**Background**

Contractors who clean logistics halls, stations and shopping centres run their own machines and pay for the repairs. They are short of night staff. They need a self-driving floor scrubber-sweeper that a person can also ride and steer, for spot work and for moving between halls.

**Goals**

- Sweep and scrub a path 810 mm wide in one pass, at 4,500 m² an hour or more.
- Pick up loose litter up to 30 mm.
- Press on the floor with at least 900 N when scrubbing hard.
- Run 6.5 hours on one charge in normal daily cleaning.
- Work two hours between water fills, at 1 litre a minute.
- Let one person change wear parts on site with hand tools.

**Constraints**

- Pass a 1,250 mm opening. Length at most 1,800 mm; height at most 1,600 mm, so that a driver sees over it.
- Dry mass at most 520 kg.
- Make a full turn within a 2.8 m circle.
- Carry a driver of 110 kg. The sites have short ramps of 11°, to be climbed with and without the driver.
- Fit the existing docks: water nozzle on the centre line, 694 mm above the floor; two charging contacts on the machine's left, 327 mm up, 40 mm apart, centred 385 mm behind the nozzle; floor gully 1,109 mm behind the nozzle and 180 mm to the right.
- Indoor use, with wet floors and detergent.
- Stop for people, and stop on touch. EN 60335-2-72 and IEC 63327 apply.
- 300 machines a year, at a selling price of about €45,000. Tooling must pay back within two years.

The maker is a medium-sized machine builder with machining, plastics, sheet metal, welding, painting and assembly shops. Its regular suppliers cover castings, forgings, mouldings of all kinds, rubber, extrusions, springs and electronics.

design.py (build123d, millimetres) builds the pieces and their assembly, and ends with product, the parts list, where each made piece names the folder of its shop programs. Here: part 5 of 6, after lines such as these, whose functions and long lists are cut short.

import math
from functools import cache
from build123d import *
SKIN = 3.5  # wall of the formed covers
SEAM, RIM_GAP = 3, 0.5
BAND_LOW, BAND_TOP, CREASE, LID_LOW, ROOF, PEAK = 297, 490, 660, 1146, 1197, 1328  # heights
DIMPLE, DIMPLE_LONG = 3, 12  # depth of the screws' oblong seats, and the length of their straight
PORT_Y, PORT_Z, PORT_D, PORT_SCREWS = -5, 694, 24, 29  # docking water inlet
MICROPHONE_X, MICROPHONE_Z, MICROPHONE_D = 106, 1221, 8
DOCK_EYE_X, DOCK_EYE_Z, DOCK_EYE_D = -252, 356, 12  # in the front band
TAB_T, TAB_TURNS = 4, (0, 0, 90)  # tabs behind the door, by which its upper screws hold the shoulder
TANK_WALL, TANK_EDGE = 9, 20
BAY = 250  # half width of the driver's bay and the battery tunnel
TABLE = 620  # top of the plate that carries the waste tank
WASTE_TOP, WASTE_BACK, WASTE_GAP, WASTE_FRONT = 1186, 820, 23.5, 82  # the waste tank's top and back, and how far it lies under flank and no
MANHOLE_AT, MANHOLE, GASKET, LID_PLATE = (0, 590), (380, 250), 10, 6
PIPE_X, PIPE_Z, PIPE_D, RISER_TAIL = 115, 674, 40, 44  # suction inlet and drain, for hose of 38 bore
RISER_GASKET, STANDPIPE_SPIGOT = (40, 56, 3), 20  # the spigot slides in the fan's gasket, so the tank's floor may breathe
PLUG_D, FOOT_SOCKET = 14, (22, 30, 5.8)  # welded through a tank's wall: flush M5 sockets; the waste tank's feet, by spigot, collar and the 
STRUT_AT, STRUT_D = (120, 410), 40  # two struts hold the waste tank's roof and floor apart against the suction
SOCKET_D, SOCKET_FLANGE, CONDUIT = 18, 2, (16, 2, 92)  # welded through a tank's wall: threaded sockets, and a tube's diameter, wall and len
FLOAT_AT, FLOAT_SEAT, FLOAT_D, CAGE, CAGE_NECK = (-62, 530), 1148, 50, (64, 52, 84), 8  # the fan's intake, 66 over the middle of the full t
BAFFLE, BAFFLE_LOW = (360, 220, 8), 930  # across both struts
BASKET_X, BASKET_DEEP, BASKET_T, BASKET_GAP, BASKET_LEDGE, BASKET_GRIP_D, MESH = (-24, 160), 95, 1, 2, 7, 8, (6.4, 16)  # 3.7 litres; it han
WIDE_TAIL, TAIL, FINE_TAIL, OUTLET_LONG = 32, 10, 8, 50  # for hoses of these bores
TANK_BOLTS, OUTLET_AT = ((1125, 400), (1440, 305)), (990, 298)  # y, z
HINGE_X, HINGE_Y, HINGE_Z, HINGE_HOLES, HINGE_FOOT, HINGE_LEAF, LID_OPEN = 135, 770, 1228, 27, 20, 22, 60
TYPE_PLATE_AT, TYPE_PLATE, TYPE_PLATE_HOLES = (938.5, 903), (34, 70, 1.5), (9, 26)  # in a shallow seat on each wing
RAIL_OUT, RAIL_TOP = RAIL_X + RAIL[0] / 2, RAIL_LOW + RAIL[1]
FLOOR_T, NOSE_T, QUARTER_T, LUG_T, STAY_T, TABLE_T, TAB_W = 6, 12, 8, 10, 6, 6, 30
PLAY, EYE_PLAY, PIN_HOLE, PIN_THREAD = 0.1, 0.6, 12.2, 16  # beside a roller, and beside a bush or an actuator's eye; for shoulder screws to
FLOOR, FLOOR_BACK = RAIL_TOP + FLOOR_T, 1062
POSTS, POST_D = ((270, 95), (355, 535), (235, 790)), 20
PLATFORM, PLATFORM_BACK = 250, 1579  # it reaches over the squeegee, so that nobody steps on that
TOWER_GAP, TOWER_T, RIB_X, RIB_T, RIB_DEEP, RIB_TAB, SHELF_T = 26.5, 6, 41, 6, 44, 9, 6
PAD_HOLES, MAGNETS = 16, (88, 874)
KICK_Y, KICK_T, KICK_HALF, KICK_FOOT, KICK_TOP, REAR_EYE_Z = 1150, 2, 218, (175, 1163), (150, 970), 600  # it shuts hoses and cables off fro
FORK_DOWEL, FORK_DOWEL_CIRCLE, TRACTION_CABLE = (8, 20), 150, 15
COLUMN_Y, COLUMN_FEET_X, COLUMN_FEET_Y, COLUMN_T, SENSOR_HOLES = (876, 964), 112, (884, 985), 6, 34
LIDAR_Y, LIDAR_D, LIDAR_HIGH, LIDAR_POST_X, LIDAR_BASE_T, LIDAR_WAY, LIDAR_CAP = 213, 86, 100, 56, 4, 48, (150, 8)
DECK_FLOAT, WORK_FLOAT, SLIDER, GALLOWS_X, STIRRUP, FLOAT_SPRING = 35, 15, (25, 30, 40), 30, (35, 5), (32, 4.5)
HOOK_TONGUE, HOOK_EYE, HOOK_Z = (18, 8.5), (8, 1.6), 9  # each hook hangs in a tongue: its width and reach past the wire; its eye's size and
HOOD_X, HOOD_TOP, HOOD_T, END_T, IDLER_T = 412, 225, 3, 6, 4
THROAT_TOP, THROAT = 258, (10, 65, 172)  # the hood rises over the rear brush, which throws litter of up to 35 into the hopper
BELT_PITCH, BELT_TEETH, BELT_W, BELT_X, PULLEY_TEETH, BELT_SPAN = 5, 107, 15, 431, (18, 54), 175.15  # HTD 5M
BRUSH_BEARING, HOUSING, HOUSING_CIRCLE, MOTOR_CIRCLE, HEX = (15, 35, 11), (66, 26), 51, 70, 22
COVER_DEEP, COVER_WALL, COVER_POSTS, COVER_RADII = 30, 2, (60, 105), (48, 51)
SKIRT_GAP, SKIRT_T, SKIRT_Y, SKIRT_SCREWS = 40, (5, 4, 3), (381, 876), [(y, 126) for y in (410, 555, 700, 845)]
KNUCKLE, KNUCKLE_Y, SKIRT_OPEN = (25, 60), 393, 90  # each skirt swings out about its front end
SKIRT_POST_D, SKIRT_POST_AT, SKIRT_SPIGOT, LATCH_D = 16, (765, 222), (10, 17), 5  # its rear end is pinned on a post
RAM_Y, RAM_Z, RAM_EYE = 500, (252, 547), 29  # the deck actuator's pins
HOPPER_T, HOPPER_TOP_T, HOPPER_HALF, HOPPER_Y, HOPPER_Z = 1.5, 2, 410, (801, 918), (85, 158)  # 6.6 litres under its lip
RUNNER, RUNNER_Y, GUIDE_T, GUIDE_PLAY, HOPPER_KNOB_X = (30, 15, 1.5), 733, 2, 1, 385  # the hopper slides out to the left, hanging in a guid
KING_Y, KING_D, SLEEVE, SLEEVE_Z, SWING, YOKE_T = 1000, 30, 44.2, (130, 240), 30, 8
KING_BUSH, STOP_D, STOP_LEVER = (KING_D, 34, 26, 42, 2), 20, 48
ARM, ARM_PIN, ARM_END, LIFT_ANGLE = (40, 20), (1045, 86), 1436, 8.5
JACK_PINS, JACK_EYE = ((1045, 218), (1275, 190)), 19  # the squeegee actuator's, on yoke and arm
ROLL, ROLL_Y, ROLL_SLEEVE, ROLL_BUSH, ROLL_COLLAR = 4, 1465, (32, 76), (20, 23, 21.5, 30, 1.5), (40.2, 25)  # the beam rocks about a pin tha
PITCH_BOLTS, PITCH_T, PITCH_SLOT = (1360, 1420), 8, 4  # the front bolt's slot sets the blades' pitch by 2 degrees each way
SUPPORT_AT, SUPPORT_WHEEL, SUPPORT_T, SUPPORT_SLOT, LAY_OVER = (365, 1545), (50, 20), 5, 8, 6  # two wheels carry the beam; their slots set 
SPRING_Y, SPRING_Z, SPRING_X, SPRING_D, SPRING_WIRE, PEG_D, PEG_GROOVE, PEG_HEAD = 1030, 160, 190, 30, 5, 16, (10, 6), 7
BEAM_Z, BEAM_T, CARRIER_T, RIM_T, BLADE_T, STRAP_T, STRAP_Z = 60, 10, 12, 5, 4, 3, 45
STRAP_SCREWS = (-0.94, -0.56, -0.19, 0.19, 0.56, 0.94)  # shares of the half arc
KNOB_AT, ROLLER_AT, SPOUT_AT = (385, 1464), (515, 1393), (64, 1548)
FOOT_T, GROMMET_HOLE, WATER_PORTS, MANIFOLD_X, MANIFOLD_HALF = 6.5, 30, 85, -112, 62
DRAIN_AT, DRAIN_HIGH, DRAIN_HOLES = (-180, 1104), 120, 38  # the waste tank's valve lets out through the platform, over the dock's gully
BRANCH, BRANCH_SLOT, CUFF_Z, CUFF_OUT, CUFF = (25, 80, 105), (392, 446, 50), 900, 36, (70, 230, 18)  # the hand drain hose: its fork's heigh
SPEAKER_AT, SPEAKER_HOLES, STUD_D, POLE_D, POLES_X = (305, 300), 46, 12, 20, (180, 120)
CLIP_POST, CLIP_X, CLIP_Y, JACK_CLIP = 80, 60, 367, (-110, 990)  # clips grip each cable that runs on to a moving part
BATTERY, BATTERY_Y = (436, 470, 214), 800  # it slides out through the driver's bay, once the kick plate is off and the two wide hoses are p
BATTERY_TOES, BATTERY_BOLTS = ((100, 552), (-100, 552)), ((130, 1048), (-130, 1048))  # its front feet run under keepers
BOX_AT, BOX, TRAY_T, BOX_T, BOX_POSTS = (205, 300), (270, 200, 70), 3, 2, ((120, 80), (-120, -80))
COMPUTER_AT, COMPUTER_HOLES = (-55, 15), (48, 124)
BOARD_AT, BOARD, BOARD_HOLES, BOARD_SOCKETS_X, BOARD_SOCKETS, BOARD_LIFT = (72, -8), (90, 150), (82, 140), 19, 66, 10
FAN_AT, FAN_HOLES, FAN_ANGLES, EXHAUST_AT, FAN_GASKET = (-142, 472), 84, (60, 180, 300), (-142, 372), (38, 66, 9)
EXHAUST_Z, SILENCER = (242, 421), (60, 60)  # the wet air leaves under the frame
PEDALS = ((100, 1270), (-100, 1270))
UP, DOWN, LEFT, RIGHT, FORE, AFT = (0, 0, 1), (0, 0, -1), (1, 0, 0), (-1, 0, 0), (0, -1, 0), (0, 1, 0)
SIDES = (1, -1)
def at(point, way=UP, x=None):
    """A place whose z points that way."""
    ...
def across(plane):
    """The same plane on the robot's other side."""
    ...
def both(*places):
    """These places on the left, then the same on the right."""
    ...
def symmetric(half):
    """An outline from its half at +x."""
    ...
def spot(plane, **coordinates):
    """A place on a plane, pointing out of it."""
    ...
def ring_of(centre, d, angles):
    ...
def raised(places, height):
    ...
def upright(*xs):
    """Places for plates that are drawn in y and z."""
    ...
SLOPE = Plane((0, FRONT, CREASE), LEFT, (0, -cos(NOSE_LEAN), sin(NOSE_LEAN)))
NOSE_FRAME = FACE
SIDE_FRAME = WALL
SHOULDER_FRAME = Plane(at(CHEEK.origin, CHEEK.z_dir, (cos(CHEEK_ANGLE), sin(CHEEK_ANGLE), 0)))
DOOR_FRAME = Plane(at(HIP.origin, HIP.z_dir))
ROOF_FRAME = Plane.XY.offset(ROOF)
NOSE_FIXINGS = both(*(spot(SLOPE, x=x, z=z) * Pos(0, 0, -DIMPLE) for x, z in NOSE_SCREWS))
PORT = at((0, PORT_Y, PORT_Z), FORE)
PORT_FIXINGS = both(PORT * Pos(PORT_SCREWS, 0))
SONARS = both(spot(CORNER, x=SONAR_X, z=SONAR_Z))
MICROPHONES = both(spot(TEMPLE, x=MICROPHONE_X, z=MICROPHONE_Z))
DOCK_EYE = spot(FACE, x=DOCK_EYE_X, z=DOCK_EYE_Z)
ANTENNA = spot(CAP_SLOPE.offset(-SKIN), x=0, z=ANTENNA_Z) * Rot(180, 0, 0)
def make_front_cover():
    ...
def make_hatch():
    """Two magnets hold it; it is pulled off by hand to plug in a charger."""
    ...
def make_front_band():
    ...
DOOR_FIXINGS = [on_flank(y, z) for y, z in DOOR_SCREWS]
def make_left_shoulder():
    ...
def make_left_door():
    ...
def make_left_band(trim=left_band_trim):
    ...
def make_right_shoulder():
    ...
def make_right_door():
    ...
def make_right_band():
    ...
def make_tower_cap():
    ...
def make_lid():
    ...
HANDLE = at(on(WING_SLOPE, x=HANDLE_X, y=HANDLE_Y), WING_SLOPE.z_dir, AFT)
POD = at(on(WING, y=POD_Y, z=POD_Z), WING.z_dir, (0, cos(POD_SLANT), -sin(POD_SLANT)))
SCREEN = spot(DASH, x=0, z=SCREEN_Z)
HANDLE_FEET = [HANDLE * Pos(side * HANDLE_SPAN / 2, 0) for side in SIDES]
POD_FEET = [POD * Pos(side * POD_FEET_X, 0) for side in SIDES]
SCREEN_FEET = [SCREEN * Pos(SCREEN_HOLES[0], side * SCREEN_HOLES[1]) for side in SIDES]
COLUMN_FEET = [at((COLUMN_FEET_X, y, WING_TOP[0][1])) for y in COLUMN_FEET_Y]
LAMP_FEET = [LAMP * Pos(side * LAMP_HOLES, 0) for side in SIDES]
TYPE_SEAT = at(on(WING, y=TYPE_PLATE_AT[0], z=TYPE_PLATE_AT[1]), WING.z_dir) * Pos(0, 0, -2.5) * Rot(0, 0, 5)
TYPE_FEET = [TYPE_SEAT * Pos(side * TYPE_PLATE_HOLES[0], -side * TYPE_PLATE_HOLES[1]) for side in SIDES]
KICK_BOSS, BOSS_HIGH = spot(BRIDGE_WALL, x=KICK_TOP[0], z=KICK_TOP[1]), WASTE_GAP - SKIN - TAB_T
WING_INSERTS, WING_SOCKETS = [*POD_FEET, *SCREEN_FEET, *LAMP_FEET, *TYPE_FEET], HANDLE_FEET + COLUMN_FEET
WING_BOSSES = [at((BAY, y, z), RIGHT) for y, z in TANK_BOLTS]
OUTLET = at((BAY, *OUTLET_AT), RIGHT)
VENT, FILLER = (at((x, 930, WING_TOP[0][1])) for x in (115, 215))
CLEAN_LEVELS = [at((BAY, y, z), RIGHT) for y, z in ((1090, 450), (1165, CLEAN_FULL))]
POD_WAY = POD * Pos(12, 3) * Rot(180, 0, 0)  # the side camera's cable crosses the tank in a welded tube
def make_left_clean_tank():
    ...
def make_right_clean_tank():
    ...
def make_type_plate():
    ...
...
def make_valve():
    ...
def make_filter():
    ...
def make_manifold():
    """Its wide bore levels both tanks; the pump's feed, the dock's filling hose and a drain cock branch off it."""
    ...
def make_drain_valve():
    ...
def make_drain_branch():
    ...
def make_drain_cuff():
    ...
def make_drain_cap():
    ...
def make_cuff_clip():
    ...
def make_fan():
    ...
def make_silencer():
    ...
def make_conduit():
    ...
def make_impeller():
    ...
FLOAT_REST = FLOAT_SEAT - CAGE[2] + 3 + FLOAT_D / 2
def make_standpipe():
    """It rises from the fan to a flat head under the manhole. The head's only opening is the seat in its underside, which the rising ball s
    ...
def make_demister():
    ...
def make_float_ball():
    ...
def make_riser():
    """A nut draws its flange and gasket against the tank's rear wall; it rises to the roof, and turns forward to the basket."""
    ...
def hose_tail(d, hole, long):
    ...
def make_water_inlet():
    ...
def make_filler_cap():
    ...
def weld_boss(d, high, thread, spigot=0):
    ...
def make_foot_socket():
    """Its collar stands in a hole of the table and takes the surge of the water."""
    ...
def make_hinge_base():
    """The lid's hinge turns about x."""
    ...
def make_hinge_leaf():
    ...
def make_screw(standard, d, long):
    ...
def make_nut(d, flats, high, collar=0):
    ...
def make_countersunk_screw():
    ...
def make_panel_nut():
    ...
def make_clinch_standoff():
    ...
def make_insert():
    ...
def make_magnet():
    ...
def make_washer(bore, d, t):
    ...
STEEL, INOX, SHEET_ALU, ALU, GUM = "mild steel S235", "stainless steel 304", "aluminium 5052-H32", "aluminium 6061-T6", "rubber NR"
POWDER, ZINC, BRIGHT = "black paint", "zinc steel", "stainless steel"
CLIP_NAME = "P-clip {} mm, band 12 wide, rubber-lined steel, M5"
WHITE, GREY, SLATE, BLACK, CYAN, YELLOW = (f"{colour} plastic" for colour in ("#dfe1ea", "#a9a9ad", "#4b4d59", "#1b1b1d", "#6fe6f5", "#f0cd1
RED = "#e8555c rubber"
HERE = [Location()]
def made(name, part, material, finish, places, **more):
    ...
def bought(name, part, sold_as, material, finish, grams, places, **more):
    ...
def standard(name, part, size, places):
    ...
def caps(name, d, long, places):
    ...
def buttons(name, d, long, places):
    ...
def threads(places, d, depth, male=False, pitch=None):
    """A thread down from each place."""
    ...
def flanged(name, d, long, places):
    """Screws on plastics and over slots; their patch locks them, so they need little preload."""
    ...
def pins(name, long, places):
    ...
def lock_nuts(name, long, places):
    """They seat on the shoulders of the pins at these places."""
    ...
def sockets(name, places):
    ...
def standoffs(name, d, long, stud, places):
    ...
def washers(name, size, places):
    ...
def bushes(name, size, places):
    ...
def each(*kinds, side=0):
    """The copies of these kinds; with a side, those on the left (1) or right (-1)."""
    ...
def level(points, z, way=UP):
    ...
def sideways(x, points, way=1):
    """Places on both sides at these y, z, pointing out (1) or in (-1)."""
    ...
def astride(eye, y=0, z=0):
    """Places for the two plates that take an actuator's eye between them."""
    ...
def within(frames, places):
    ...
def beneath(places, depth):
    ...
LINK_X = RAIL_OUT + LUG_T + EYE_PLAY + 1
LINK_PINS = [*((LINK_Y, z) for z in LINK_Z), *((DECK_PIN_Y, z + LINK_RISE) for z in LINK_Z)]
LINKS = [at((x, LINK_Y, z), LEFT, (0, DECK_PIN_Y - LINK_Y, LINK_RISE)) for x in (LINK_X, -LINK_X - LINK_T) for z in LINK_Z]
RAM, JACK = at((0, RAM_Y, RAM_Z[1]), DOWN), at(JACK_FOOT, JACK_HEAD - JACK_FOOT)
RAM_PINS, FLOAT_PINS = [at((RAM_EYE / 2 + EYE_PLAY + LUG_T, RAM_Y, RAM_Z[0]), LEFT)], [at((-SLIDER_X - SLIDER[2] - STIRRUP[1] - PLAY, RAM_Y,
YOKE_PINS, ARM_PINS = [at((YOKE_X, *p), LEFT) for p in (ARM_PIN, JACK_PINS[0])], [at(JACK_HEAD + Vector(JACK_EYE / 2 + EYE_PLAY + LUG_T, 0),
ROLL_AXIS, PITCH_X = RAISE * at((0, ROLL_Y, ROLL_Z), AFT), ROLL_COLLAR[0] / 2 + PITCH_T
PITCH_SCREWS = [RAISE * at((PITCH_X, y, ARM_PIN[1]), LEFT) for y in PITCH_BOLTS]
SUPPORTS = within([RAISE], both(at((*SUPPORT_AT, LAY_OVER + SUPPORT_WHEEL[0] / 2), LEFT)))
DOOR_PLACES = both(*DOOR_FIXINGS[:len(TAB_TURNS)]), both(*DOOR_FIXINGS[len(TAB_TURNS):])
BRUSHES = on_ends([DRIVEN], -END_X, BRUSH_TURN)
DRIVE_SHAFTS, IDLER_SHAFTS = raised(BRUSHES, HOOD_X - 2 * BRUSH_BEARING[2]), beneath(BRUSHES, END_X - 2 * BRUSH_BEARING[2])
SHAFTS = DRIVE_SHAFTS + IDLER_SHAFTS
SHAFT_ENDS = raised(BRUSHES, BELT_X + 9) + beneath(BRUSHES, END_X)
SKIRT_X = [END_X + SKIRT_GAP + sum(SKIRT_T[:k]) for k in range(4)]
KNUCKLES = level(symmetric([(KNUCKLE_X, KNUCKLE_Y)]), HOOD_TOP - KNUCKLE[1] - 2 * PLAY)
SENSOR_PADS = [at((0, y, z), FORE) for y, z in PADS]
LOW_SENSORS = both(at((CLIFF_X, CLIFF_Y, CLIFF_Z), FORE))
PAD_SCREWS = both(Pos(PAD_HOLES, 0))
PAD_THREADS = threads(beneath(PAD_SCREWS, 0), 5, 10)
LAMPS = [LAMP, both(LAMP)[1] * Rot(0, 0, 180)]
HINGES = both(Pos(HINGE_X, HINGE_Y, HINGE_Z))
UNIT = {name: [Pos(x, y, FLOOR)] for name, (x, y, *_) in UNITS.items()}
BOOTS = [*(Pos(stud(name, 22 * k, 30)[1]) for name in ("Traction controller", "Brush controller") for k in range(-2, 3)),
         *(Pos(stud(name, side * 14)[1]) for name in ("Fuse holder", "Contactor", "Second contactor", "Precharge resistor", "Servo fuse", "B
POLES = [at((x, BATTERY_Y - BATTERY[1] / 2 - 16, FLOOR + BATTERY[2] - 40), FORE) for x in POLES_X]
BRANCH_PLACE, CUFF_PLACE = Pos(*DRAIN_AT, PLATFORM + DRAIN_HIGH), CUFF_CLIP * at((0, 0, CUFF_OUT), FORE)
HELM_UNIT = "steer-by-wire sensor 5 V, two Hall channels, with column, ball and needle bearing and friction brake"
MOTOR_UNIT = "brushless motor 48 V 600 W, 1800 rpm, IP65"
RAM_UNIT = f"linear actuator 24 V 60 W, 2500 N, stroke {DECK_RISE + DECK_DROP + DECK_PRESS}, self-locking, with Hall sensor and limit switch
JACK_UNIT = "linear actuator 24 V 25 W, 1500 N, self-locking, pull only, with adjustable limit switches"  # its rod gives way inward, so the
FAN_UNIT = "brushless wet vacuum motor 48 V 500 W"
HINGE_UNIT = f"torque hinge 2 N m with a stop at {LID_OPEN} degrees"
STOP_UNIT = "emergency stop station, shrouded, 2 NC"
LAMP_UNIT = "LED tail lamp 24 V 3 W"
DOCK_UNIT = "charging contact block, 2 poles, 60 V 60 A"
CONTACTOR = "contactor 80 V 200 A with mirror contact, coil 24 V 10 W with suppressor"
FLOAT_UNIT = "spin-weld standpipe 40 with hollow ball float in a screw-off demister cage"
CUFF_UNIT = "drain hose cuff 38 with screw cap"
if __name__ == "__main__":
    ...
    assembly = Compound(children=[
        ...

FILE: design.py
        *made("Deck link", make_deck_link(), STEEL, POWDER, LINKS),  # Deck link
        *bushes("Link bush", (12, 14, 15, 20, 1), sideways(LINK_X, LINK_PINS, -1)),  # Link bush
        *pins("Link pin", 16, sideways(RAIL_OUT + LUG_T + 16 + 2 * PLAY, LINK_PINS)),  # Link pin
        *standard("Link nut", make_nut(10, 16, 5), "ISO4035 M10", sideways(RAIL_OUT, LINK_PINS, -1)),  # Link nut
        *bought("Deck actuator", make_deck_actuator(), RAM_UNIT, ALU, "aluminium", 1700, [RAM]),  # Deck actuator
        *bought("Deck ram", make_deck_ram(), RAM_UNIT, INOX, BRIGHT, 400, [RAM]),  # Deck ram
        *pins("Ram pin", 50, RAM_PINS),  # Ram pin
        *lock_nuts("Ram nut", 50, RAM_PINS),  # Ram nut
        *pins("Float pin", 120, FLOAT_PINS),  # Float pin
        *lock_nuts("Float nut", 120, FLOAT_PINS),  # Float nut
        *made("Float slider", make_float_slider(), "acetal (POM)", WHITE, both(at((SLIDER_X, RAM_Y, RAM_Z[1]), LEFT))),  # Float slider
        *made("Spring stirrup", make_spring_stirrup(), INOX, BRIGHT, both(at((SLIDER_X + SLIDER[2], RAM_Y, RAM_Z[1]), LEFT))),  # Spring stirrup
        *made("Spring lug", make_spring_lug(), STEEL, POWDER, [at((side * FLOAT_SPRING_X - STIRRUP[1] / 2, RAM_Y, FLOOR), LEFT) for side in SIDES]),  # Spring lug
        *made("Float spring", make_float_spring(), "spring steel", ZINC, level(symmetric([(FLOAT_SPRING_X, RAM_Y)]), FLOOR + HOOK_Z)),  # Float spring
        *made("Idler door", make_idler_door(), INOX, POWDER, on_ends([IDLER])[::-1]),  # Idler door
        *caps("Idler door screw", 6, 10, on_ends(IDLER_HOLES, IDLER_T)),  # Idler door screw
        *made("Bearing housing", make_bearing_housing(), ALU, "aluminium", on_ends([DRIVEN], -END_T, inward=True) + on_ends([IDLER], inward=True)[::-1]),  # Bearing housing
        *buttons("Drive housing screw", 5, 16, on_ends(ring_of(DRIVEN, HOUSING_CIRCLE, HOUSING_ANGLES))),  # Drive housing screw
        *buttons("Idler housing screw", 5, 16, on_ends(ring_of(IDLER, HOUSING_CIRCLE, HOUSING_ANGLES), IDLER_T)),  # Idler housing screw
        *standard("Brush bearing outer", bearing_ring(BRUSH_BEARING, True), "BEARING 6202", SHAFTS + raised(SHAFTS, BRUSH_BEARING[2])),  # Brush bearing outer
        *standard("Brush bearing inner", bearing_ring(BRUSH_BEARING, False), "BEARING 6202", SHAFTS + raised(SHAFTS, BRUSH_BEARING[2])),  # Brush bearing inner
        *made("Drive shaft", make_drive_shaft(), INOX, BRIGHT, DRIVE_SHAFTS),  # Drive shaft
        *made("Idler shaft", make_idler_shaft(), INOX, BRIGHT, IDLER_SHAFTS),  # Idler shaft
        *bought("Key", make_key(), "parallel key 5 x 5 x 16, DIN 6885 A", INOX, BRIGHT, 3, DRIVE_SHAFTS),  # Key
        *washers("Shaft washer", (6.6, 22, 2), SHAFT_ENDS),  # Shaft washer
        *buttons("Shaft screw", 6, 12, raised(SHAFT_ENDS, 2)),  # Shaft screw
        *bought("Brush", make_brush(), "roller brush 160 x 810, hexagon 22", "PP", SLATE, 3800, BRUSHES),  # Brush
        *bought("Brush motor", make_brush_motor(), MOTOR_UNIT, ALU, POWDER, 4800, on_ends([MOTOR], -END_T, BELT_ANGLE), threads=threads(level(ring_of((0, 0), MOTOR_CIRCLE, range(45, 360, 90)), 0), 6, 13)),  # Brush motor
        *bought("Motor shaft", make_motor_shaft(), MOTOR_UNIT, "steel C45", "steel", 60, on_ends([MOTOR], -END_T, MOTOR_TURN)),  # Motor shaft
        *flanged("Motor screw", 6, 16, on_ends(MOTOR_HOLES)),  # Motor screw
        *bought("Motor pulley", make_motor_pulley(), "timing pulley HTD 5M, 18 teeth, keyed", ALU, "aluminium", 30, on_ends([MOTOR], BELT_X - END_X, MOTOR_TURN)),  # Motor pulley
        *bought("Brush pulley", make_brush_pulley(), "timing pulley HTD 5M, 54 teeth, keyed", ALU, "aluminium", 205, raised(BRUSHES, BELT_X)),  # Brush pulley
        *bought("Belt", make_belt(), "timing belt HTD 535-5M-15", "rubber CR", "black rubber", 32, on_ends([MOTOR], BELT_X - END_X, BELT_ANGLE)),  # Belt
        *standoffs("Cover standoff", 6, COVER_DEEP, END_T, on_ends(COVER_HOLES)),  # Cover standoff
        *made("Belt cover", make_belt_cover(), "ABS", BLACK, on_ends([MOTOR], 0, BELT_ANGLE)),  # Belt cover
        *flanged("Cover screw", 6, 12, on_ends(COVER_HOLES, COVER_DEEP + COVER_WALL)),  # Cover screw
        *made("Skirt post", make_skirt_post(), INOX, POWDER, both(at((END_X, *SKIRT_POST_AT), LEFT))),  # Skirt post
        *made("Skirt bracket", make_skirt_bracket(), INOX, POWDER, [Pos(0, 0, HOOD_TOP), at((0, 0, SHOULDER_Z), DOWN, RIGHT)]),  # Skirt bracket
        *made("Skirt knuckle", make_skirt_knuckle(), INOX, BRIGHT, KNUCKLES),  # Skirt knuckle
        *pins("Skirt pin", KNUCKLE[1], beneath(KNUCKLES, 0)),  # Skirt pin
        *standard("Skirt nut", make_nut(10, 16, 5), "ISO4035 M10", level(symmetric([(KNUCKLE_X, KNUCKLE_Y)]), SHOULDER_Z)),  # Skirt nut
        *made("Skirt arm", make_skirt_arm(), INOX, BRIGHT, upright(SKIRT_X[0], -SKIRT_X[1])),  # Skirt arm
        *made("Side skirt", make_side_skirt(), GUM, RED, upright(SKIRT_X[1], -SKIRT_X[2])),  # Side skirt
        *made("Skirt strip", make_skirt_strip(), INOX, "dark grey paint", upright(SKIRT_X[2], -SKIRT_X[3])),  # Skirt strip
        *bought("Skirt latch", make_skirt_latch(), "detent pin 5 x 16 with pull ring", INOX, BRIGHT, 7, level(symmetric([(END_X + LATCH_SEAT, SKIRT_POST_AT[0])]), SKIRT_POST_AT[1] + SKIRT_SPIGOT[0] / 2)),  # Skirt latch
        *buttons("Skirt screw", 5, 12, sideways(SKIRT_X[3], SKIRT_SCREWS)),  # Skirt screw
        *made("Wiper arm", make_wiper_arm(), INOX, BRIGHT, WIPERS),  # Wiper arm
        *made("Wiper", make_wiper(), GUM, RED, raised(WIPERS, SKIRT_T[0])),  # Wiper
        *made("Wiper strip", make_wiper_strip(), INOX, "dark grey paint", raised(WIPERS, sum(SKIRT_T[:2]))),  # Wiper strip
        *buttons("Wiper screw", 5, 12, within(WIPERS, level(WIPER_SCREWS, sum(SKIRT_T)))),  # Wiper screw
        *made("Hopper", make_hopper(), INOX, POWDER, HERE),  # Hopper
        *made("Hopper top", make_hopper_top(), INOX, POWDER, [Pos(0, 0, THROAT_TOP)]),  # Hopper top
        *made("Hopper runner", make_hopper_runner(), INOX, POWDER, [at((0, RUNNER_Y, RUNNER_TOP - RUNNER[1] / 2), LEFT)]),  # Hopper runner
        *made("Hopper guide", make_hopper_guide(), INOX, POWDER, HERE),  # Hopper guide
        *made("Hopper grip", make_hopper_grip(), INOX, POWDER, [at((HOPPER_HALF + HOPPER_T, sum(HOPPER_Y) / 2, THROAT_TOP - 40), UP, FORE)]),  # Hopper grip
        *made("Hopper side", make_hopper_side(), INOX, POWDER, upright(HOPPER_HALF, -HOPPER_HALF - HOPPER_T)),  # Hopper side
        *bought("Hopper knob", star_knob(6, 12, 32, 12, 21), "star knob 32, M6x12 stud, DIN 6336", "PA6", BLACK, 12, [Pos(HOPPER_KNOB_X, RUNNER_Y, RUNNER_TOP + 12)], threads=threads(HERE, 6, 12, True)),  # Hopper knob
        *bought("Hood nut", make_nut(6, 11, 5), "weld nut M6, DIN 929", INOX, POWDER, 3, [*beneath(SPRAY_TABS, HOOD_T), HOPPER_LOCK], threads=threads([Pos(0, 0, 5)], 6, 5)),  # Hood nut

        *made("Yoke sleeve", make_yoke_sleeve(), STEEL, POWDER, [Pos(0, KING_Y, SLEEVE_Z[0])]),  # Yoke sleeve
        *made("Yoke cheek", make_yoke_cheek(), STEEL, POWDER, upright(SLEEVE / 2, -YOKE_X)),  # Yoke cheek
        *bushes("Yoke bush", KING_BUSH, [at((0, KING_Y, z), way) for z, way in zip(SLEEVE_Z, (DOWN, UP))]),  # Yoke bush
        *washers("King washer", (11, 40, 3), [at((0, KING_Y, SLEEVE_Z[0] - KING_BUSH[4]), DOWN)]),  # King washer
        *caps("King bolt", 10, 25, [at((0, KING_Y, SLEEVE_Z[0] - KING_BUSH[4] - 3), DOWN)]),  # King bolt
        *made("Centring spring", make_centring_spring(), INOX, BRIGHT, [at((side * SPRING_HOOKS[0], SPRING_Y, SPRING_Z), (side, 0, 0), UP) for side in SIDES]),  # Centring spring
        *pins("Yoke pin", 60, YOKE_PINS),  # Yoke pin
        *lock_nuts("Yoke nut", 60, YOKE_PINS),  # Yoke nut
        *made("Squeegee arm", make_squeegee_arm(), STEEL, POWDER, [RAISE * Pos(0, *ARM_PIN)]),  # Squeegee arm
        *bushes("Arm bush", (12, 14, 12, 20, 1), sideways(ARM[0] / 2, [ARM_PIN])),  # Arm bush
        *made("Arm lug", make_arm_lug(), STEEL, POWDER, within([RAISE], astride(JACK_EYE, *JACK_PINS[1]))),  # Arm lug
        *made("Carrier", make_carrier(), STEEL, POWDER, raised([RAISE], BEAM_Z + BEAM_T)),  # Carrier
        *made("Pitch cheek", make_pitch_cheek(), STEEL, POWDER, within([RAISE], upright(PITCH_X - PITCH_T, -PITCH_X))),  # Pitch cheek
        *caps("Pitch bolt", 8, 70, PITCH_SCREWS),  # Pitch bolt
        *standard("Pitch nut", make_nut(8, 13, 6.8, 2.4), "ISO7040 M8", beneath(PITCH_SCREWS, 2 * PITCH_X)),  # Pitch nut
        *made("Roll pin", make_roll_pin(), STEEL, POWDER, [ROLL_AXIS]),  # Roll pin
        *made("Roll sleeve", make_roll_sleeve(), STEEL, POWDER, raised([ROLL_AXIS], ROLL_BUSH[4] + PLAY)),  # Roll sleeve
        *bushes("Roll bush", ROLL_BUSH, beneath([ROLL_AXIS], -ROLL_BUSH[4] - PLAY) + raised([ROLL_AXIS], ROLL_LONG - ROLL_BUSH[4] - PLAY)),  # Roll bush
        *washers("Roll washer", (9, 28, 3), raised([ROLL_AXIS], ROLL_LONG)),  # Roll washer
        *caps("Roll bolt", 8, 20, raised([ROLL_AXIS], ROLL_LONG + 3)),  # Roll bolt
        *bought("Squeegee actuator", make_squeegee_actuator(), JACK_UNIT, ALU, "aluminium", 950, [JACK]),  # Squeegee actuator
        *bought("Squeegee ram", make_squeegee_ram(), JACK_UNIT, INOX, BRIGHT, 200, [JACK]),  # Squeegee ram
        *pins("Arm pin", 40, ARM_PINS),  # Arm pin
        *lock_nuts("Arm nut", 40, ARM_PINS),  # Arm nut
        *made("Squeegee beam", make_squeegee_beam(), INOX, POWDER, raised([RAISE], BEAM_Z)),  # Squeegee beam
        *made("Front rim", make_front_rim(), INOX, POWDER, [RAISE]),  # Front rim
        *made("Rear rim", make_rear_rim(), INOX, POWDER, [RAISE]),  # Rear rim
        *bought("Spout", make_spout(), "weld elbow 40 x 1.5, 90 degrees, radius 40, with straight ends", INOX, POWDER, 155, [RAISE * Pos(*SPOUT_AT, BEAM_Z)]),  # Spout
        *made("Support lug", make_support_lug(), INOX, POWDER, raised(SUPPORTS, -SUPPORT_T)),  # Support lug
        *bought("Support wheel", make_support_wheel(), "wheel 50 x 20, polyurethane tread, plain bore 12", "PA6", GREY, 42, raised(SUPPORTS, 2 + 2 * PLAY)),  # Support wheel
        *standard("Support washer", make_washer(10.5, 20, 2), "ISO7089 M10", SUPPORTS),  # Support washer
        *pins("Support pin", SUPPORT_WHEEL[1], raised(SUPPORTS, 2 + SUPPORT_WHEEL[1] + 2 * PLAY)),  # Support pin
        *standard("Support nut", make_nut(10, 16, 8.4), "ISO4032 M10", beneath(SUPPORTS, SUPPORT_T)),  # Support nut
        *made("End seal", make_end_seal(), GUM, RED, within([RAISE], END_SEALS)),  # End seal
        *made("Front blade", make_front_blade(), GUM, RED, [RAISE]),  # Front blade
        *made("Rear blade", make_rear_blade(), GUM, RED, [RAISE]),  # Rear blade
        *made("Front strap", make_front_strap(), INOX, BRIGHT, [RAISE]),  # Front strap
        *made("Rear strap", make_rear_strap(), INOX, BRIGHT, [RAISE]),  # Rear strap
        *buttons("Strap screw", 5, 12, [RAISE * place for row in (0, 1) for place in blade_spots(row, STRAP_SCREWS, BLADE_T + STRAP_T, STRAP_Z)]),  # Strap screw

        *bought("Beam knob", star_knob(8, 25, 40, 14, 26), "star knob 40, M8x25 stud, DIN 6336", "PA6", YELLOW, 28, within([RAISE], level(symmetric([KNOB_AT]), CARRIER_TOP)), threads=threads(HERE, 8, 25, True)),  # Beam knob
        *made("Guard roller", make_guard_roller(), "acetal (POM)", BLACK, within([RAISE], level(symmetric([ROLLER_AT]), BEAM_Z + BEAM_T + PLAY))),  # Guard roller
        *pins("Roller pin", 20, within([RAISE], level(symmetric([ROLLER_AT]), BEAM_Z + BEAM_T + 20 + 2 * PLAY))),  # Roller pin

        *bought("Battery", make_battery(), "LiFePO4 battery 51.2 V 180 Ah with BMS protection, thermistors, breaker, key input, CAN, and two switched, fused charging sockets that wake it", STEEL, POWDER, 76000, [Pos(0, BATTERY_Y, FLOOR)]),  # Battery
        *caps("Battery bolt", 6, 12, level(BATTERY_BOLTS, FLOOR + FOOT_T)),  # Battery bolt
        *bought("Traction controller", make_controller(), "traction controller 48 V 120 A, CAN, with brake output, two-channel enable and forward inhibit", ALU, BLACK, 1100, UNIT["Traction controller"]),  # Traction controller
        *bought("Brush controller", make_controller(), "motor controller 48 V 3 x 30 A, CAN, with enable input", ALU, BLACK, 1100, UNIT["Brush controller"]),  # Brush controller
        *bought("Converter", make_converter(), "DC converter 48 V to 24 V 360 W, with two fused inputs behind diodes", ALU, "aluminium", 650, UNIT["Converter"]),  # Converter
        *bought("Contactor", terminal_unit("Contactor"), CONTACTOR, "PA6", BLACK, 430, UNIT["Contactor"] + UNIT["Second contactor"]),  # Contactor
        *bought("Precharge resistor", terminal_unit("Precharge resistor"), "precharge resistor 10 ohm, 100 J pulse, aluminium housed, with thermal fuse", ALU, "aluminium", 110, UNIT["Precharge resistor"]),  # Precharge resistor
        *bought("Terminal boot", make_boot(STUD_D, 10), f"insulating terminal boot {STUD_D}", "rubber EPDM", "black rubber", 2, BOOTS),  # Terminal boot
        *bought("Pole boot", make_boot(POLE_D, 16), f"insulating terminal boot {POLE_D}", "rubber EPDM", "black rubber", 5, POLES),  # Pole boot
        *bought("Fuse holder", terminal_unit("Fuse holder"), "fuse holder with fuse 80 V 150 A", "PA6", BLACK, 110, UNIT["Fuse holder"]),  # Fuse holder
        *bought("Servo fuse", terminal_unit("Servo fuse"), "fuse holder with fuse 80 V 15 A", "PA6", BLACK, 110, UNIT["Servo fuse"]),  # Servo fuse
        *bought("Brush fuse", terminal_unit("Brush fuse"), "fuse holder with fuse 80 V 60 A", "PA6", BLACK, 110, UNIT["Brush fuse"]),  # Brush fuse
        *bought("Safety relay", terminal_unit("Safety relay"), "safety relay 24 V 3 W, two channels, configurable; stop, edge, dead-man, mode, reset and feedback inputs; three output paths of 8 A, one delayed, and enable outputs", "PA6", YELLOW, 280, UNIT["Safety relay"]),  # Safety relay
        *bought("Pump", make_pump(), "diaphragm pump 24 V 40 W, 6 l/min", "PP", BLACK, 1300, UNIT["Pump"]),  # Pump
        *bought("Filter", make_filter(), "water strainer with shut-off and screw-off bowl, 80 mesh, tails 10, brass threads M5", "PP", BLACK, 220, [FILTER], threads=PAD_THREADS),  # Filter
        *caps("Filter screw", 5, 14, level(FILTER_SCREWS, FLOOR)),  # Filter screw
        *bought("Speaker", make_speaker(), "horn speaker with amplifier 24 V 10 W, 100 dB, IP67", "ABS", BLACK, 240, [SPEAKER]),  # Speaker
        *caps("Speaker screw", 5, 12, level(SPEAKER_SCREWS, RAIL_TOP - FOOT_T, DOWN)),  # Speaker screw
        *bought("Valve", make_valve(), "solenoid valve 24 V 8 W, shut without power, tails 10 and 8", "PA6", BLACK, 240, UNIT["Valve"]),  # Valve
        *caps("Unit screw", 5, 10, level(UNIT_SCREWS, FLOOR + FOOT_T)),  # Unit screw
        *bought("Manifold", make_manifold(), "hose manifold, tails 32, 32, 10 and 8, with drain cock and brass threads M5", "PP", BLACK, 210, [Pos(MANIFOLD_X, OUTLET_AT[0], PLATFORM + LUG_T)], threads=threads(MANIFOLD_THREADS, 5, 12)),  # Manifold
        *caps("Manifold screw", 5, 20, level(MANIFOLD_SCREWS, PLATFORM, DOWN)),  # Manifold screw
        *bought("Drain valve", make_drain_valve(), "motorised ball valve 24 V 8 W, tail 38, shut without power, with hand override", "PP", BLACK, 620, level([DRAIN_AT], PLATFORM)),  # Drain valve
        *standard("Drain valve screw", make_screw("ISO4762", 5, 12), "ISO4762 M5x12 A2", level(DRAIN_SCREWS, PLATFORM + FOOT_T)),  # Drain valve screw
        *bought("Drain branch", make_drain_branch(), "Y hose branch 38, 45 degrees, with socket and clamp band", "PP", BLACK, 80, [BRANCH_PLACE]),  # Drain branch
        *bought("Drain cuff", make_drain_cuff(), CUFF_UNIT, "PP", BLACK, 95, [CUFF_PLACE], threads=threads([Pos(0, 0, CUFF[1])], PIPE_D, CUFF[2], True, 3)),  # Drain cuff
        *bought("Drain cap", make_drain_cap(), CUFF_UNIT, "PP", YELLOW, 17, raised([CUFF_PLACE], CUFF[1]), threads=threads(HERE, PIPE_D, CUFF[2], pitch=3)),  # Drain cap
        *bought("Cuff clip", make_cuff_clip(), "pipe clip 40 with brass threads M5", "PP", BLACK, 18, [CUFF_CLIP], threads=PAD_THREADS),  # Cuff clip
        *buttons("Cuff clip screw", 5, 10, within(beneath([CUFF_CLIP], KICK_T), PAD_SCREWS)),  # Cuff clip screw
        *made("Electronics tray", make_electronics_tray(), SHEET_ALU, "aluminium", [BOX_PLACE]),  # Electronics tray
        *made("Electronics lid", make_electronics_lid(), SHEET_ALU, "aluminium", [BOX_PLACE]),  # Electronics lid
        *bought("Grommet", make_grommet(TRAY_T), "rubber grommet 24 x 30 x 3", "rubber EPDM", "black rubber", 4, [*within([BOX_PLACE], GROMMETS), PARTITION_WAY]),  # Grommet
        *bought("Floor grommet", make_grommet(FLOOR_T), "rubber grommet 24 x 30 x 6", "rubber EPDM", "black rubber", 4, level(FLOOR_WAYS, FLOOR)),  # Floor grommet
        *standoffs("Clip standoff", 5, CLIP_POST, 8, raised(CLIP_SEATS, -CLIP_POST)),  # Clip standoff
        *bought("Clip band", make_clip_band(9), CLIP_NAME.format(9), "zinc steel", ZINC, 5.2, CLIPS),  # Clip band
        *bought("Clip liner", make_clip_liner(9), CLIP_NAME.format(9), "rubber", "black rubber", 1.0, CLIPS, flexible=True),  # Clip liner
        *bought("Large clip band", make_clip_band(TRACTION_CABLE), CLIP_NAME.format(TRACTION_CABLE), "zinc steel", ZINC, 6.6, [LARGE_CLIP]),  # Large clip band
        *bought("Large clip liner", make_clip_liner(TRACTION_CABLE), CLIP_NAME.format(TRACTION_CABLE), "rubber", "black rubber", 1.6, [LARGE_CLIP], flexible=True),  # Large clip liner
        *bought("Small clip band", make_clip_band(5), CLIP_NAME.format(5), "zinc steel", ZINC, 4.2, [SMALL_CLIP]),  # Small clip band
        *bought("Small clip liner", make_clip_liner(5), CLIP_NAME.format(5), "rubber", "black rubber", 0.6, [SMALL_CLIP], flexible=True),  # Small clip liner
        *standard("Clip washer", make_washer(5.3, 10, 1), "ISO7089 M5", raised([*CLIP_SEATS, SMALL_CLIP_SEAT], 1.8)),  # Clip washer
        *caps("Clip screw", 5, 10, raised([*CLIP_SEATS, SMALL_CLIP_SEAT], 2.8)),  # Clip screw
        *standoffs("Tray standoff", 5, BOX[2], 8, level(BOX_FEET, FLOOR + TRAY_T)),  # Tray standoff
        *buttons("Tray screw", 5, 10, level(BOX_FEET, FLOOR + TRAY_T + BOX[2] + BOX_T)),  # Tray screw
        *bought("Computer", make_computer(), "fanless navigation computer 24 V 25 W with IMU, sound output, and 4G and Wi-Fi for an outside antenna", ALU, "aluminium", 800, [BOX_PLACE * Pos(*COMPUTER_AT, BOARD_LIFT)]),  # Computer
        *caps("Computer screw", 3, 8, within([BOX_PLACE], level(COMPUTER_FEET, BOARD_LIFT + 3.5))),  # Computer screw
        *standard("Board standoff", make_clinch_standoff(), f"STANDOFF M3x{BOARD_LIFT}", within([BOX_PLACE], level(BOARD_FEET + COMPUTER_FEET, 0))),  # Board standoff
        *made("IO board", make_io_board(), "FR4", "green plastic", [BOX_PLACE * Pos(*BOARD_AT, BOARD_LIFT)]),  # IO board
        *caps("Board screw", 3, 8, within([BOX_PLACE], level(BOARD_FEET, BOARD_LIFT + 1.6))),  # Board screw
        *bought("Dock block", make_dock_block(), DOCK_UNIT, "PA6", BLACK, 260, HERE, threads=threads(level(DOCK_SCREWS, RAIL_TOP), 5, 12)),  # Dock block
        *bought("Dock contact", make_dock_contact(), DOCK_UNIT, "brass C260", "brass", 20, DOCK_CONTACTS),  # Dock contact
        *caps("Dock screw", 5, 16, level(DOCK_SCREWS, FLOOR)),  # Dock screw
        *made("Kick plate", make_kick_plate(), STEEL, POWDER, HERE),  # Kick plate
        *flanged("Kick screw", 5, 10, KICK_FIXINGS),  # Kick screw
        *bought("Rear camera", make_rear_camera(), "rear camera 5 V 1 W", ALU, BLACK, 70, [REAR_EYE], threads=PAD_THREADS),  # Rear camera
        *buttons("Rear camera screw", 5, 10, within(beneath([REAR_EYE], KICK_T), PAD_SCREWS)),  # Rear camera screw
        *bought("Low sensor", make_low_sensor(), "solid-state ranging sensor 5 V 2 W", ALU, BLACK, 160, LOW_SENSORS, threads=PAD_THREADS),  # Low sensor
        *caps("Low sensor screw", 5, 14, within(beneath(LOW_SENSORS, STAY_T), PAD_SCREWS)),  # Low sensor screw
        *bought("Pedal", make_pedal(), "Hall foot pedal 5 V, two channels, sealed", "PA6", BLACK, 520, level(PEDALS[1:], PLATFORM)),  # Pedal
        *bought("Presence pedal", make_pedal(), "dead-man foot switch 24 V, two contacts, sealed", "PA6", BLACK, 520, level(PEDALS[:1], PLATFORM)),  # Presence pedal
        *buttons("Pedal screw", 5, 12, level(PEDAL_SCREWS, PLATFORM + FOOT_T)),  # Pedal screw

        *made("Table", make_table(), STEEL, POWDER, [Pos(0, 0, TABLE - TABLE_T)]),  # Table
        *standard("Table screw", make_countersunk_screw(), "ISO10642 M6x16", level(symmetric(POSTS), TABLE)),  # Table screw
        *made("Tower plate", make_tower_plate(), STEEL, POWDER, [TOWER]),  # Tower plate
        *made("Tower rib", make_tower_rib(), STEEL, POWDER, upright(RIB_X, -RIB_X - RIB_T)),  # Tower rib
        *made("Sensor pad", make_sensor_pad(), STEEL, POWDER, raised(SENSOR_PADS, -STAY_T)),  # Sensor pad
        *made("Lidar shelf", make_lidar_shelf(), STEEL, POWDER, [Pos(0, LIDAR_Y, SHELF)]),  # Lidar shelf
        *made("Door tab", make_door_tab(), STEEL, POWDER, DOOR_TABS),  # Door tab
        *bought("Upper camera", make_upper_camera(), "wide-angle camera 5 V 1 W", ALU, SLATE, 90, SENSOR_PADS[:1], threads=PAD_THREADS),  # Upper camera
        *bought("Window camera", make_window_camera(), "time-of-flight camera with lamps 24 V 8 W", ALU, BLACK, 560, SENSOR_PADS[1:2], threads=PAD_THREADS),  # Window camera
        *bought("Depth camera", make_depth_camera(), "stereo depth camera 5 V 3 W", ALU, BLACK, 210, SENSOR_PADS[2:], threads=PAD_THREADS),  # Depth camera
        *caps("Camera screw", 5, 14, within(beneath(SENSOR_PADS, STAY_T), PAD_SCREWS)),  # Camera screw
        *bought("Charge socket", make_charge_socket(), "flanged charging inlet, 2 poles, keyed, 60 V 40 A", "PA6", BLACK, 60, [CHARGE_PORT]),  # Charge socket
        *caps("Charge screw", 5, 12, raised(CHARGE_FIXINGS, FOOT_T)),  # Charge screw
        *bought("Fan", make_fan(), FAN_UNIT, ALU, "aluminium", 2100, [Pos(*FAN_AT, TABLE - TABLE_T)]),  # Fan
        *bought("Impeller", make_impeller(), FAN_UNIT, ALU, "aluminium", 180, [Pos(*FAN_AT, TABLE - TABLE_T)]),  # Impeller
        *caps("Fan screw", 5, 14, level(FAN_SCREWS, TABLE - TABLE_T - 8.5, DOWN)),  # Fan screw
        *bought("Fan gasket", make_washer(*FAN_GASKET), "self-adhesive ring of closed-cell EPDM foam, {} x {} x {}".format(*FAN_GASKET), "foam", "black rubber", 3, [Pos(*FAN_AT, TABLE - TABLE_T)]),  # Fan gasket
        *bought("Silencer", make_silencer(), "exhaust silencer 40 with foam liner and clamp band", "PP", BLACK, 70, [Pos(*EXHAUST_AT, EXHAUST_Z[0])]),  # Silencer

        *made("Waste tank", make_waste_tank(), "HDPE", GREY, HERE),  # Waste tank
        *made("Tank strut", make_tank_strut(), "HDPE", GREY, level(symmetric([STRUT_AT]), TABLE)),  # Tank strut
        *made("Baffle", make_baffle(), "HDPE", GREY, [at((0, STRUT_AT[1] + (STRUT_D + BAFFLE[2]) / 2, BAFFLE_LOW + BAFFLE[1] / 2), AFT)]),  # Baffle
        *made("Basket", make_basket(), INOX, BRIGHT, HERE),  # Basket
        *made("Basket shield", make_basket_shield(), INOX, BRIGHT, upright(BASKET_X[0])),  # Basket shield
        *made("Basket side", make_basket_side(), INOX, BRIGHT, upright(BASKET_X[1] - BASKET_T)),  # Basket side
        *made("Basket grip", make_basket_grip(), INOX, BRIGHT, [at((BASKET_X[0] + BASKET_T, MANHOLE_AT[1], WASTE_TOP - 10), LEFT)]),  # Basket grip
        *bought("Waste insert", make_foot_socket(), "spin-weld socket 22 with collar 30, blind, with brass thread M8", "HDPE", GREY, 22, WASTE_FEET, threads=threads([Pos(0, 0, FOOT_SOCKET[2])], 8, 19)),  # Waste insert
        *sockets("Hinge socket", HINGE_FEET),  # Hinge socket
        *washers("Waste washer", (8.4, 45, 3), raised(WASTE_FEET, TABLE_T)),  # Waste washer
        *caps("Waste screw", 8, 20, raised(WASTE_FEET, TABLE_T + 3)),  # Waste screw
        *bought("Panel boss", weld_boss(30, BOSS_HIGH, 5, TAB_T - 0.2), "spin-weld boss 30 x 16 with spigot 14 and brass thread M5", "HDPE", GREY, 14, PANEL_BOSSES, threads=threads([Pos(0, 0, BOSS_HIGH + TAB_T - 0.2)], 5, 14)),  # Panel boss
        *bought("Standpipe", make_standpipe(), FLOAT_UNIT, "HDPE", BLACK, 260, level([FAN_AT], TABLE), threads=threads([Pos(*FLOAT_AT, FLOAT_SEAT) * Pos(*FAN_AT, TABLE).inverse()], CAGE[1], CAGE_NECK, True, 1.5)),  # Standpipe
        *bought("Demister", make_demister(), FLOAT_UNIT, INOX, BRIGHT, 70, level([FLOAT_AT], FLOAT_SEAT), threads=threads(HERE, CAGE[1], CAGE_NECK, pitch=1.5)),  # Demister
        *bought("Float ball", make_float_ball(), FLOAT_UNIT, "PP", WHITE, 25, level([FLOAT_AT], FLOAT_REST)),  # Float ball
        *bought("Riser", make_riser(), "bulkhead inlet pipe M40 x 1.5 with two elbows", "HDPE", BLACK, 240, [INLET], threads=threads([Pos(0, 0, 14)], PIPE_D, 14, True, 1.5)),  # Riser
        *bought("Riser gasket", make_washer(*RISER_GASKET), "flat gasket {} x {} x {}".format(*RISER_GASKET), "rubber EPDM", "black rubber", 4, beneath([INLET], TANK_WALL)),  # Riser gasket
        *bought("Riser nut", make_nut(PIPE_D, 50, 10), "bulkhead nut M40 x 1.5", "PA6", BLACK, 10, [INLET], threads=threads([Pos(0, 0, 10)], PIPE_D, 10, pitch=1.5)),  # Riser nut
        *bought("Drain tail", hose_tail(38, PIPE_D, 36), "spin-weld hose tail 38", "HDPE", BLACK, 20, [DRAIN]),  # Drain tail
        *bought("Level switch", plug_sensor(12, 30), "optical level switch 5 V, M12, with its seal", "PP", BLACK, 8, [HIGH_LEVEL, *both(*CLEAN_LEVELS)[2:]], threads=threads(HERE, 12, 30, True)),  # Level switch
        *made("Lid gasket", make_lid_gasket(), "foam", "black rubber", [Pos(0, 0, ROOF - SKIN - GASKET)]),  # Lid gasket
        *made("Lid", make_lid(), "ABS", WHITE, [ROOF_FRAME]),  # Lid
        *made("Lid plate", make_lid_plate(), "ABS", WHITE, [Pos(0, 0, ROOF - SKIN - LID_PLATE)]),  # Lid plate
        *bought("Hinge base", make_hinge_base(), HINGE_UNIT, "PA6-GF30", WHITE, 110, HINGES),  # Hinge base
        *bought("Hinge leaf", make_hinge_leaf(), HINGE_UNIT, "PA6-GF30", WHITE, 90, HINGES, threads=threads(both(at((10, -HINGE_LEAF, ROOF - HINGE_Z), DOWN)), 5, 14)),  # Hinge leaf
        *caps("Hinge screw", 6, 16, raised(HINGE_FEET, SOCKET_FLANGE + 6)),  # Hinge screw
        *flanged("Lid screw", 5, 16, LID_FIXINGS),  # Lid screw

        *made("Left clean tank", make_left_clean_tank(), "HDPE", GREY, HERE),  # Left clean tank
        *made("Right clean tank", make_right_clean_tank(), "HDPE", GREY, HERE),  # Right clean tank
        *bought("Tank insert", make_insert(), "spin-weld socket 14, flush and blind, with brass thread M5", "HDPE", GREY, 5, both(*WING_INSERTS), threads=threads(HERE, 5, 11)),  # Tank insert
        *bought("Kick boss", weld_boss(30, BOSS_HIGH, 5), "spin-weld boss 30 x 16 with brass thread M5", "HDPE", GREY, 13, both(KICK_BOSS), threads=threads([Pos(0, 0, BOSS_HIGH)], 5, 14)),  # Kick boss
        *sockets("Tank socket", both(*WING_SOCKETS)),  # Tank socket
        *made("Conduit", make_conduit(), "HDPE", GREY, both(POD_WAY)),  # Conduit
        *bought("Tank boss", weld_boss(30, BAY - RAIL_OUT - QUARTER_T, 8), "spin-weld boss 30 x 12 with brass thread M8", "HDPE", GREY, 16, both(*WING_BOSSES), threads=threads([Pos(0, 0, BAY - RAIL_OUT - QUARTER_T)], 8, 14)),  # Tank boss
        *standard("Tank washer", make_washer(8.4, 16, 1.6), "ISO7089 M8", sideways(RAIL_OUT, TANK_BOLTS, -1)),  # Tank washer
        *caps("Tank bolt", 8, 20, sideways(RAIL_OUT - 1.6, TANK_BOLTS, -1)),  # Tank bolt
        *bought("Outlet tail", hose_tail(WIDE_TAIL, WIDE_TAIL, OUTLET_LONG), "spin-weld hose tail 32", "HDPE", BLACK, 14, both(OUTLET)),  # Outlet tail
        *bought("Filler cap", make_filler_cap(), "push-in filler plug 50", "rubber EPDM", "black rubber", 45, both(FILLER)),  # Filler cap
        *bought("Tail lamp housing", make_tail_lamp_housing(), LAMP_UNIT, "ABS", WHITE, 110, LAMPS),  # Tail lamp housing
        *bought("Tail lamp lens", make_tail_lamp_lens(), LAMP_UNIT, "PC", CYAN, 110, LAMPS),  # Tail lamp lens
        *caps("Lamp screw", 5, 12, raised(both(*LAMP_FEET), 6)),  # Lamp screw
        *made("Type plate", make_type_plate(), SHEET_ALU, "aluminium", [TYPE_SEAT, both(TYPE_SEAT)[1] * Pos(0, 0, TYPE_PLATE[2]) * Rot(0, 180, 0)]),  # Type plate
        *flanged("Type plate screw", 5, 10, raised(both(*TYPE_FEET), TYPE_PLATE[2])),  # Type plate screw
        *bought("Grab handle", make_grab_handle(), "bridge handle 160", "PA6-GF30", BLACK, 120, raised(both(HANDLE), SOCKET_FLANGE)),  # Grab handle
        *caps("Handle screw", 6, 16, raised(both(*HANDLE_FEET), SOCKET_FLANGE + 6)),  # Handle screw
        *bought("Side camera", make_side_camera(), "stereo depth camera on a wedge foot 5 V 3 W", ALU, BLACK, 420, both(POD), threads=threads(POD_FIXINGS, 4, 12)),  # Side camera
        *caps("Side camera screw", 5, 12, raised(both(*POD_FEET), 6)),  # Side camera screw
        *made("Camera pod", make_camera_pod(), "ABS", "#38383c plastic", both(POD)),  # Camera pod
        *flanged("Pod screw", 4, 10, within(both(POD), POD_FIXINGS)),  # Pod screw
        *bought("Touch screen", make_touch_screen(), "touch screen 7 inch, 24 V 6 W, IP65", "ABS", BLACK, 620, [SCREEN]),  # Touch screen
        *flanged("Screen screw", 5, 16, raised(both(*SCREEN_FEET), 6)),  # Screen screw

        *made("Column foot", make_column_foot(), STEEL, POWDER, [Pos(0, 0, COLUMN_BASE)]),  # Column foot
        *made("Column bracket", make_column_bracket(), STEEL, POWDER, HERE),  # Column bracket
        *washers("Column washer", (6.6, 22, 2), raised(both(*COLUMN_FEET), SOCKET_FLANGE + COLUMN_T)),  # Column washer
        *caps("Column screw", 6, 20, raised(both(*COLUMN_FEET), SOCKET_FLANGE + COLUMN_T + 2)),  # Column screw
        *bought("Steering sensor", make_steering_sensor(), HELM_UNIT, ALU, BLACK, 450, [COLUMN_SEAT]),  # Steering sensor
        *bought("Steering column", make_steering_column(), HELM_UNIT, INOX, BRIGHT, 295, [COLUMN_SEAT], threads=threads([Pos(0, 0, 47.5)], 8, 19.5)),  # Steering column
        *caps("Sensor screw", 5, 12, within(beneath([COLUMN_SEAT], FOOT_T), both(Pos(SENSOR_HOLES, 0)))),  # Sensor screw
        *bought("Hand wheel", make_hand_wheel(), "steering wheel 325 with spinner knob, moulded on a steel hub and frame", "PP", BLACK, 780, [COLUMN_SEAT]),  # Hand wheel
        *washers("Hand wheel washer", (8.4, 24, 2), raised([COLUMN_SEAT], 48)),  # Hand wheel washer
        *caps("Hand wheel screw", 8, 20, raised([COLUMN_SEAT], 50)),  # Hand wheel screw
        *made("Console", make_console(), "ABS", "#2c2c2f plastic", [CONSOLE_FRAME]),  # Console
        *flanged("Console screw", 5, 10, CONSOLE_FIXINGS),  # Console screw
        *bought("Stop box", make_stop_box(), STOP_UNIT, "PC", YELLOW, 150, [STOP], threads=threads([at((side * PAD_HOLES, -8, 0), DOWN) for side in SIDES], 5, 9.5)),  # Stop box
        *bought("Stop button", make_stop_button(), STOP_UNIT, "PC", "red plastic", 20, [STOP * at((12, 0, 31), LEFT)]),  # Stop button
        *flanged("Stop screw", 5, 10, STOP_FIXINGS),  # Stop screw
        *bought("Key switch", make_key_switch(), "key switch 16, off, manual and automatic, two poles, 60 V 2 A", "zinc", "chrome", 35, [KEY_SWITCH], threads=threads(HERE, 16, 28, True, 1)),  # Key switch
        *bought("Reset button", make_reset_button(), "push button 16, 1 NO, 24 V 1 A, IP67", "PA6", "blue plastic", 15, [RESET_BUTTON], threads=threads(HERE, 16, 28, True, 1)),  # Reset button
        *bought("Panel nut", make_panel_nut(), "panel nut M16 x 1", "brass C360", "chrome", 4, beneath([KEY_SWITCH, RESET_BUTTON], SKIN), threads=threads([Pos(0, 0, 4)], 16, 4, pitch=1)),  # Panel nut

        *made("Front band", make_front_band(), "ABS", SLATE, [NOSE_FRAME]),  # Front band
        *bought("Dock sensor", plug_sensor(DOCK_EYE_D - 0.1, 14), "sealed infrared docking receiver 5 V", "ABS", BLACK, 4, raised([DOCK_EYE], RIM_GAP)),  # Dock sensor
        *made("Left band", make_left_band(), "ABS", SLATE, [SIDE_FRAME]),  # Left band
        *made("Right band", make_right_band(), "ABS", SLATE, [across(SIDE_FRAME)]),  # Right band
        *made("Band block", make_band_block(), "ABS", SLATE, BAND_BLOCKS),  # Band block
        *caps("Band screw", 5, 25, BLOCK_SCREWS),  # Band screw
        *made("Left shoulder", make_left_shoulder(), "ABS", WHITE, [SHOULDER_FRAME]),  # Left shoulder
        *made("Right shoulder", make_right_shoulder(), "ABS", WHITE, [across(SHOULDER_FRAME)]),  # Right shoulder
        *made("Shoulder tab", make_shoulder_tab(), "ABS", WHITE, both(*(place * Pos(0, 0, -SKIN - TAB_T) * Rot(0, 0, turn) for place, turn in zip(DOOR_FIXINGS, TAB_TURNS)))),  # Shoulder tab

        *made("Left door", make_left_door(), "ABS", WHITE, [DOOR_FRAME]),  # Left door
        *made("Right door", make_right_door(), "ABS", WHITE, [across(DOOR_FRAME)]),  # Right door
        *flanged("Door screw", 5, 16, DOOR_PLACES[0]),  # Door screw
        *flanged("Low door screw", 5, 10, DOOR_PLACES[1]),  # Low door screw
        *standoffs("Nose standoff", 5, 20, 8, raised(NOSE_FIXINGS, DIMPLE - TOWER_GAP)),  # Nose standoff
        *made("Front cover", make_front_cover(), "ABS", WHITE, [NOSE_FRAME]),  # Front cover
        *flanged("Nose screw", 5, 12, NOSE_FIXINGS),  # Nose screw
        *made("Left lens", make_left_lens(), "resin", CYAN, [NOSE_FRAME]),  # Left lens
        *made("Right lens", make_right_lens(), "resin", CYAN, [NOSE_FRAME]),  # Right lens
        *bought("Left light strip", make_left_light_strip(), "self-adhesive LED strip 24 V 2 W", "silicone", WHITE, 9, [NOSE_FRAME]),  # Left light strip
        *bought("Right light strip", make_right_light_strip(), "self-adhesive LED strip 24 V 2 W", "silicone", WHITE, 9, [NOSE_FRAME]),  # Right light strip
        *bought("Sonar", make_sonar(), "ultrasonic sensor 5 V", "PBT-GF30", BLACK, 12, SONARS),  # Sonar
        *bought("Water inlet", make_water_inlet(), "docking water coupling with check valve", INOX, BRIGHT, 110, [PORT], threads=threads(both(Pos(PORT_SCREWS, 0, -SKIN)), 4, 8)),  # Water inlet
        *flanged("Inlet screw", 4, 10, PORT_FIXINGS),  # Inlet screw
        *made("Hatch", make_hatch(), "ABS", WHITE, [SLOPE]),  # Hatch
        *standard("Magnet", make_magnet(), "MAGNET 16x23", both(spot(SLOPE.offset(-TOWER_GAP), x=MAGNETS[0], z=MAGNETS[1]))),  # Magnet
        *made("Tower cap", make_tower_cap(), "ABS", WHITE, [ROOF_FRAME]),  # Tower cap
        *bought("Microphone", plug_sensor(MICROPHONE_D - 0.1, 10), "sealed electret microphone", "ABS", BLACK, 2, raised(MICROPHONES, RIM_GAP)),  # Microphone
        *bought("Antenna", make_antenna(), "self-adhesive 4G and Wi-Fi antenna with twin coaxial lead", "ABS", BLACK, 45, [ANTENNA]),  # Antenna
        *made("Lidar base", make_lidar_base(), SHEET_ALU, "aluminium", [LIDAR]),  # Lidar base
        *bought("Lidar", make_lidar(), "3D lidar, 16 lines, 24 V 9 W", ALU, "#14161f plastic", 720, raised([LIDAR], LIDAR_BASE_T), threads=PAD_THREADS),  # Lidar
        *caps("Lidar screw", 5, 12, within(beneath([LIDAR], 0), PAD_SCREWS)),  # Lidar screw
        *standoffs("Lidar post", 6, LIDAR_HIGH, 14, LIDAR_POSTS),  # Lidar post
        *made("Lidar cap", make_lidar_cap(), ALU, "aluminium", raised([LIDAR], LIDAR_BASE_T + LIDAR_HIGH)),  # Lidar cap
        *buttons("Lidar cap screw", 6, 16, raised(LIDAR_POSTS, LIDAR_HIGH + LIDAR_CAP[1])),  # Lidar cap screw
    ])

    HANDS = {1: "Left", -1: "Right"}
    ROWS = {1: "rear", 2: "front"}  # the brushes' copies
    LINK_NAMES = [f"{hand} {tier} link" for hand in ("left", "right") for tier in ("lower", "upper")]
    DECK_PINS, HANGER_PINS = ([f"Link {kind}-{n}" for kind in ("pin", "nut") for n in numbers] for numbers in ((3, 4, 7, 8), (1, 2, 5, 6)))
    TILTED = Plane(RAISE)
    bodies = {
        "frame": each("Floor plate"),
        "fork": each("Fork crown", "Fork stop", "Motor cheek", "Outer cheek", "Fork screw", "Fork dowel", "Hub bush", "Steering gear", "Slew inner ring", "Wheel gearbox", "Traction motor", "Parking brake", "Drive bolt", "Hub bolt"),
        "drive wheel": each("Drive wheel"),
        "pinion": each("Servo shaft", "Steering pinion", "Pinion screw"),
        **{f"{hand.lower()} wheel": each("Rear wheel", "Hub cap", "Wheel bearing outer", side=side) for side, hand in HANDS.items()},
        **{name: each(f"Deck link-{k + 1}", f"Link bush-{n}", f"Link bush-{n + 2}") for k, (name, n) in enumerate(zip(LINK_NAMES, (1, 2, 5, 6)))},
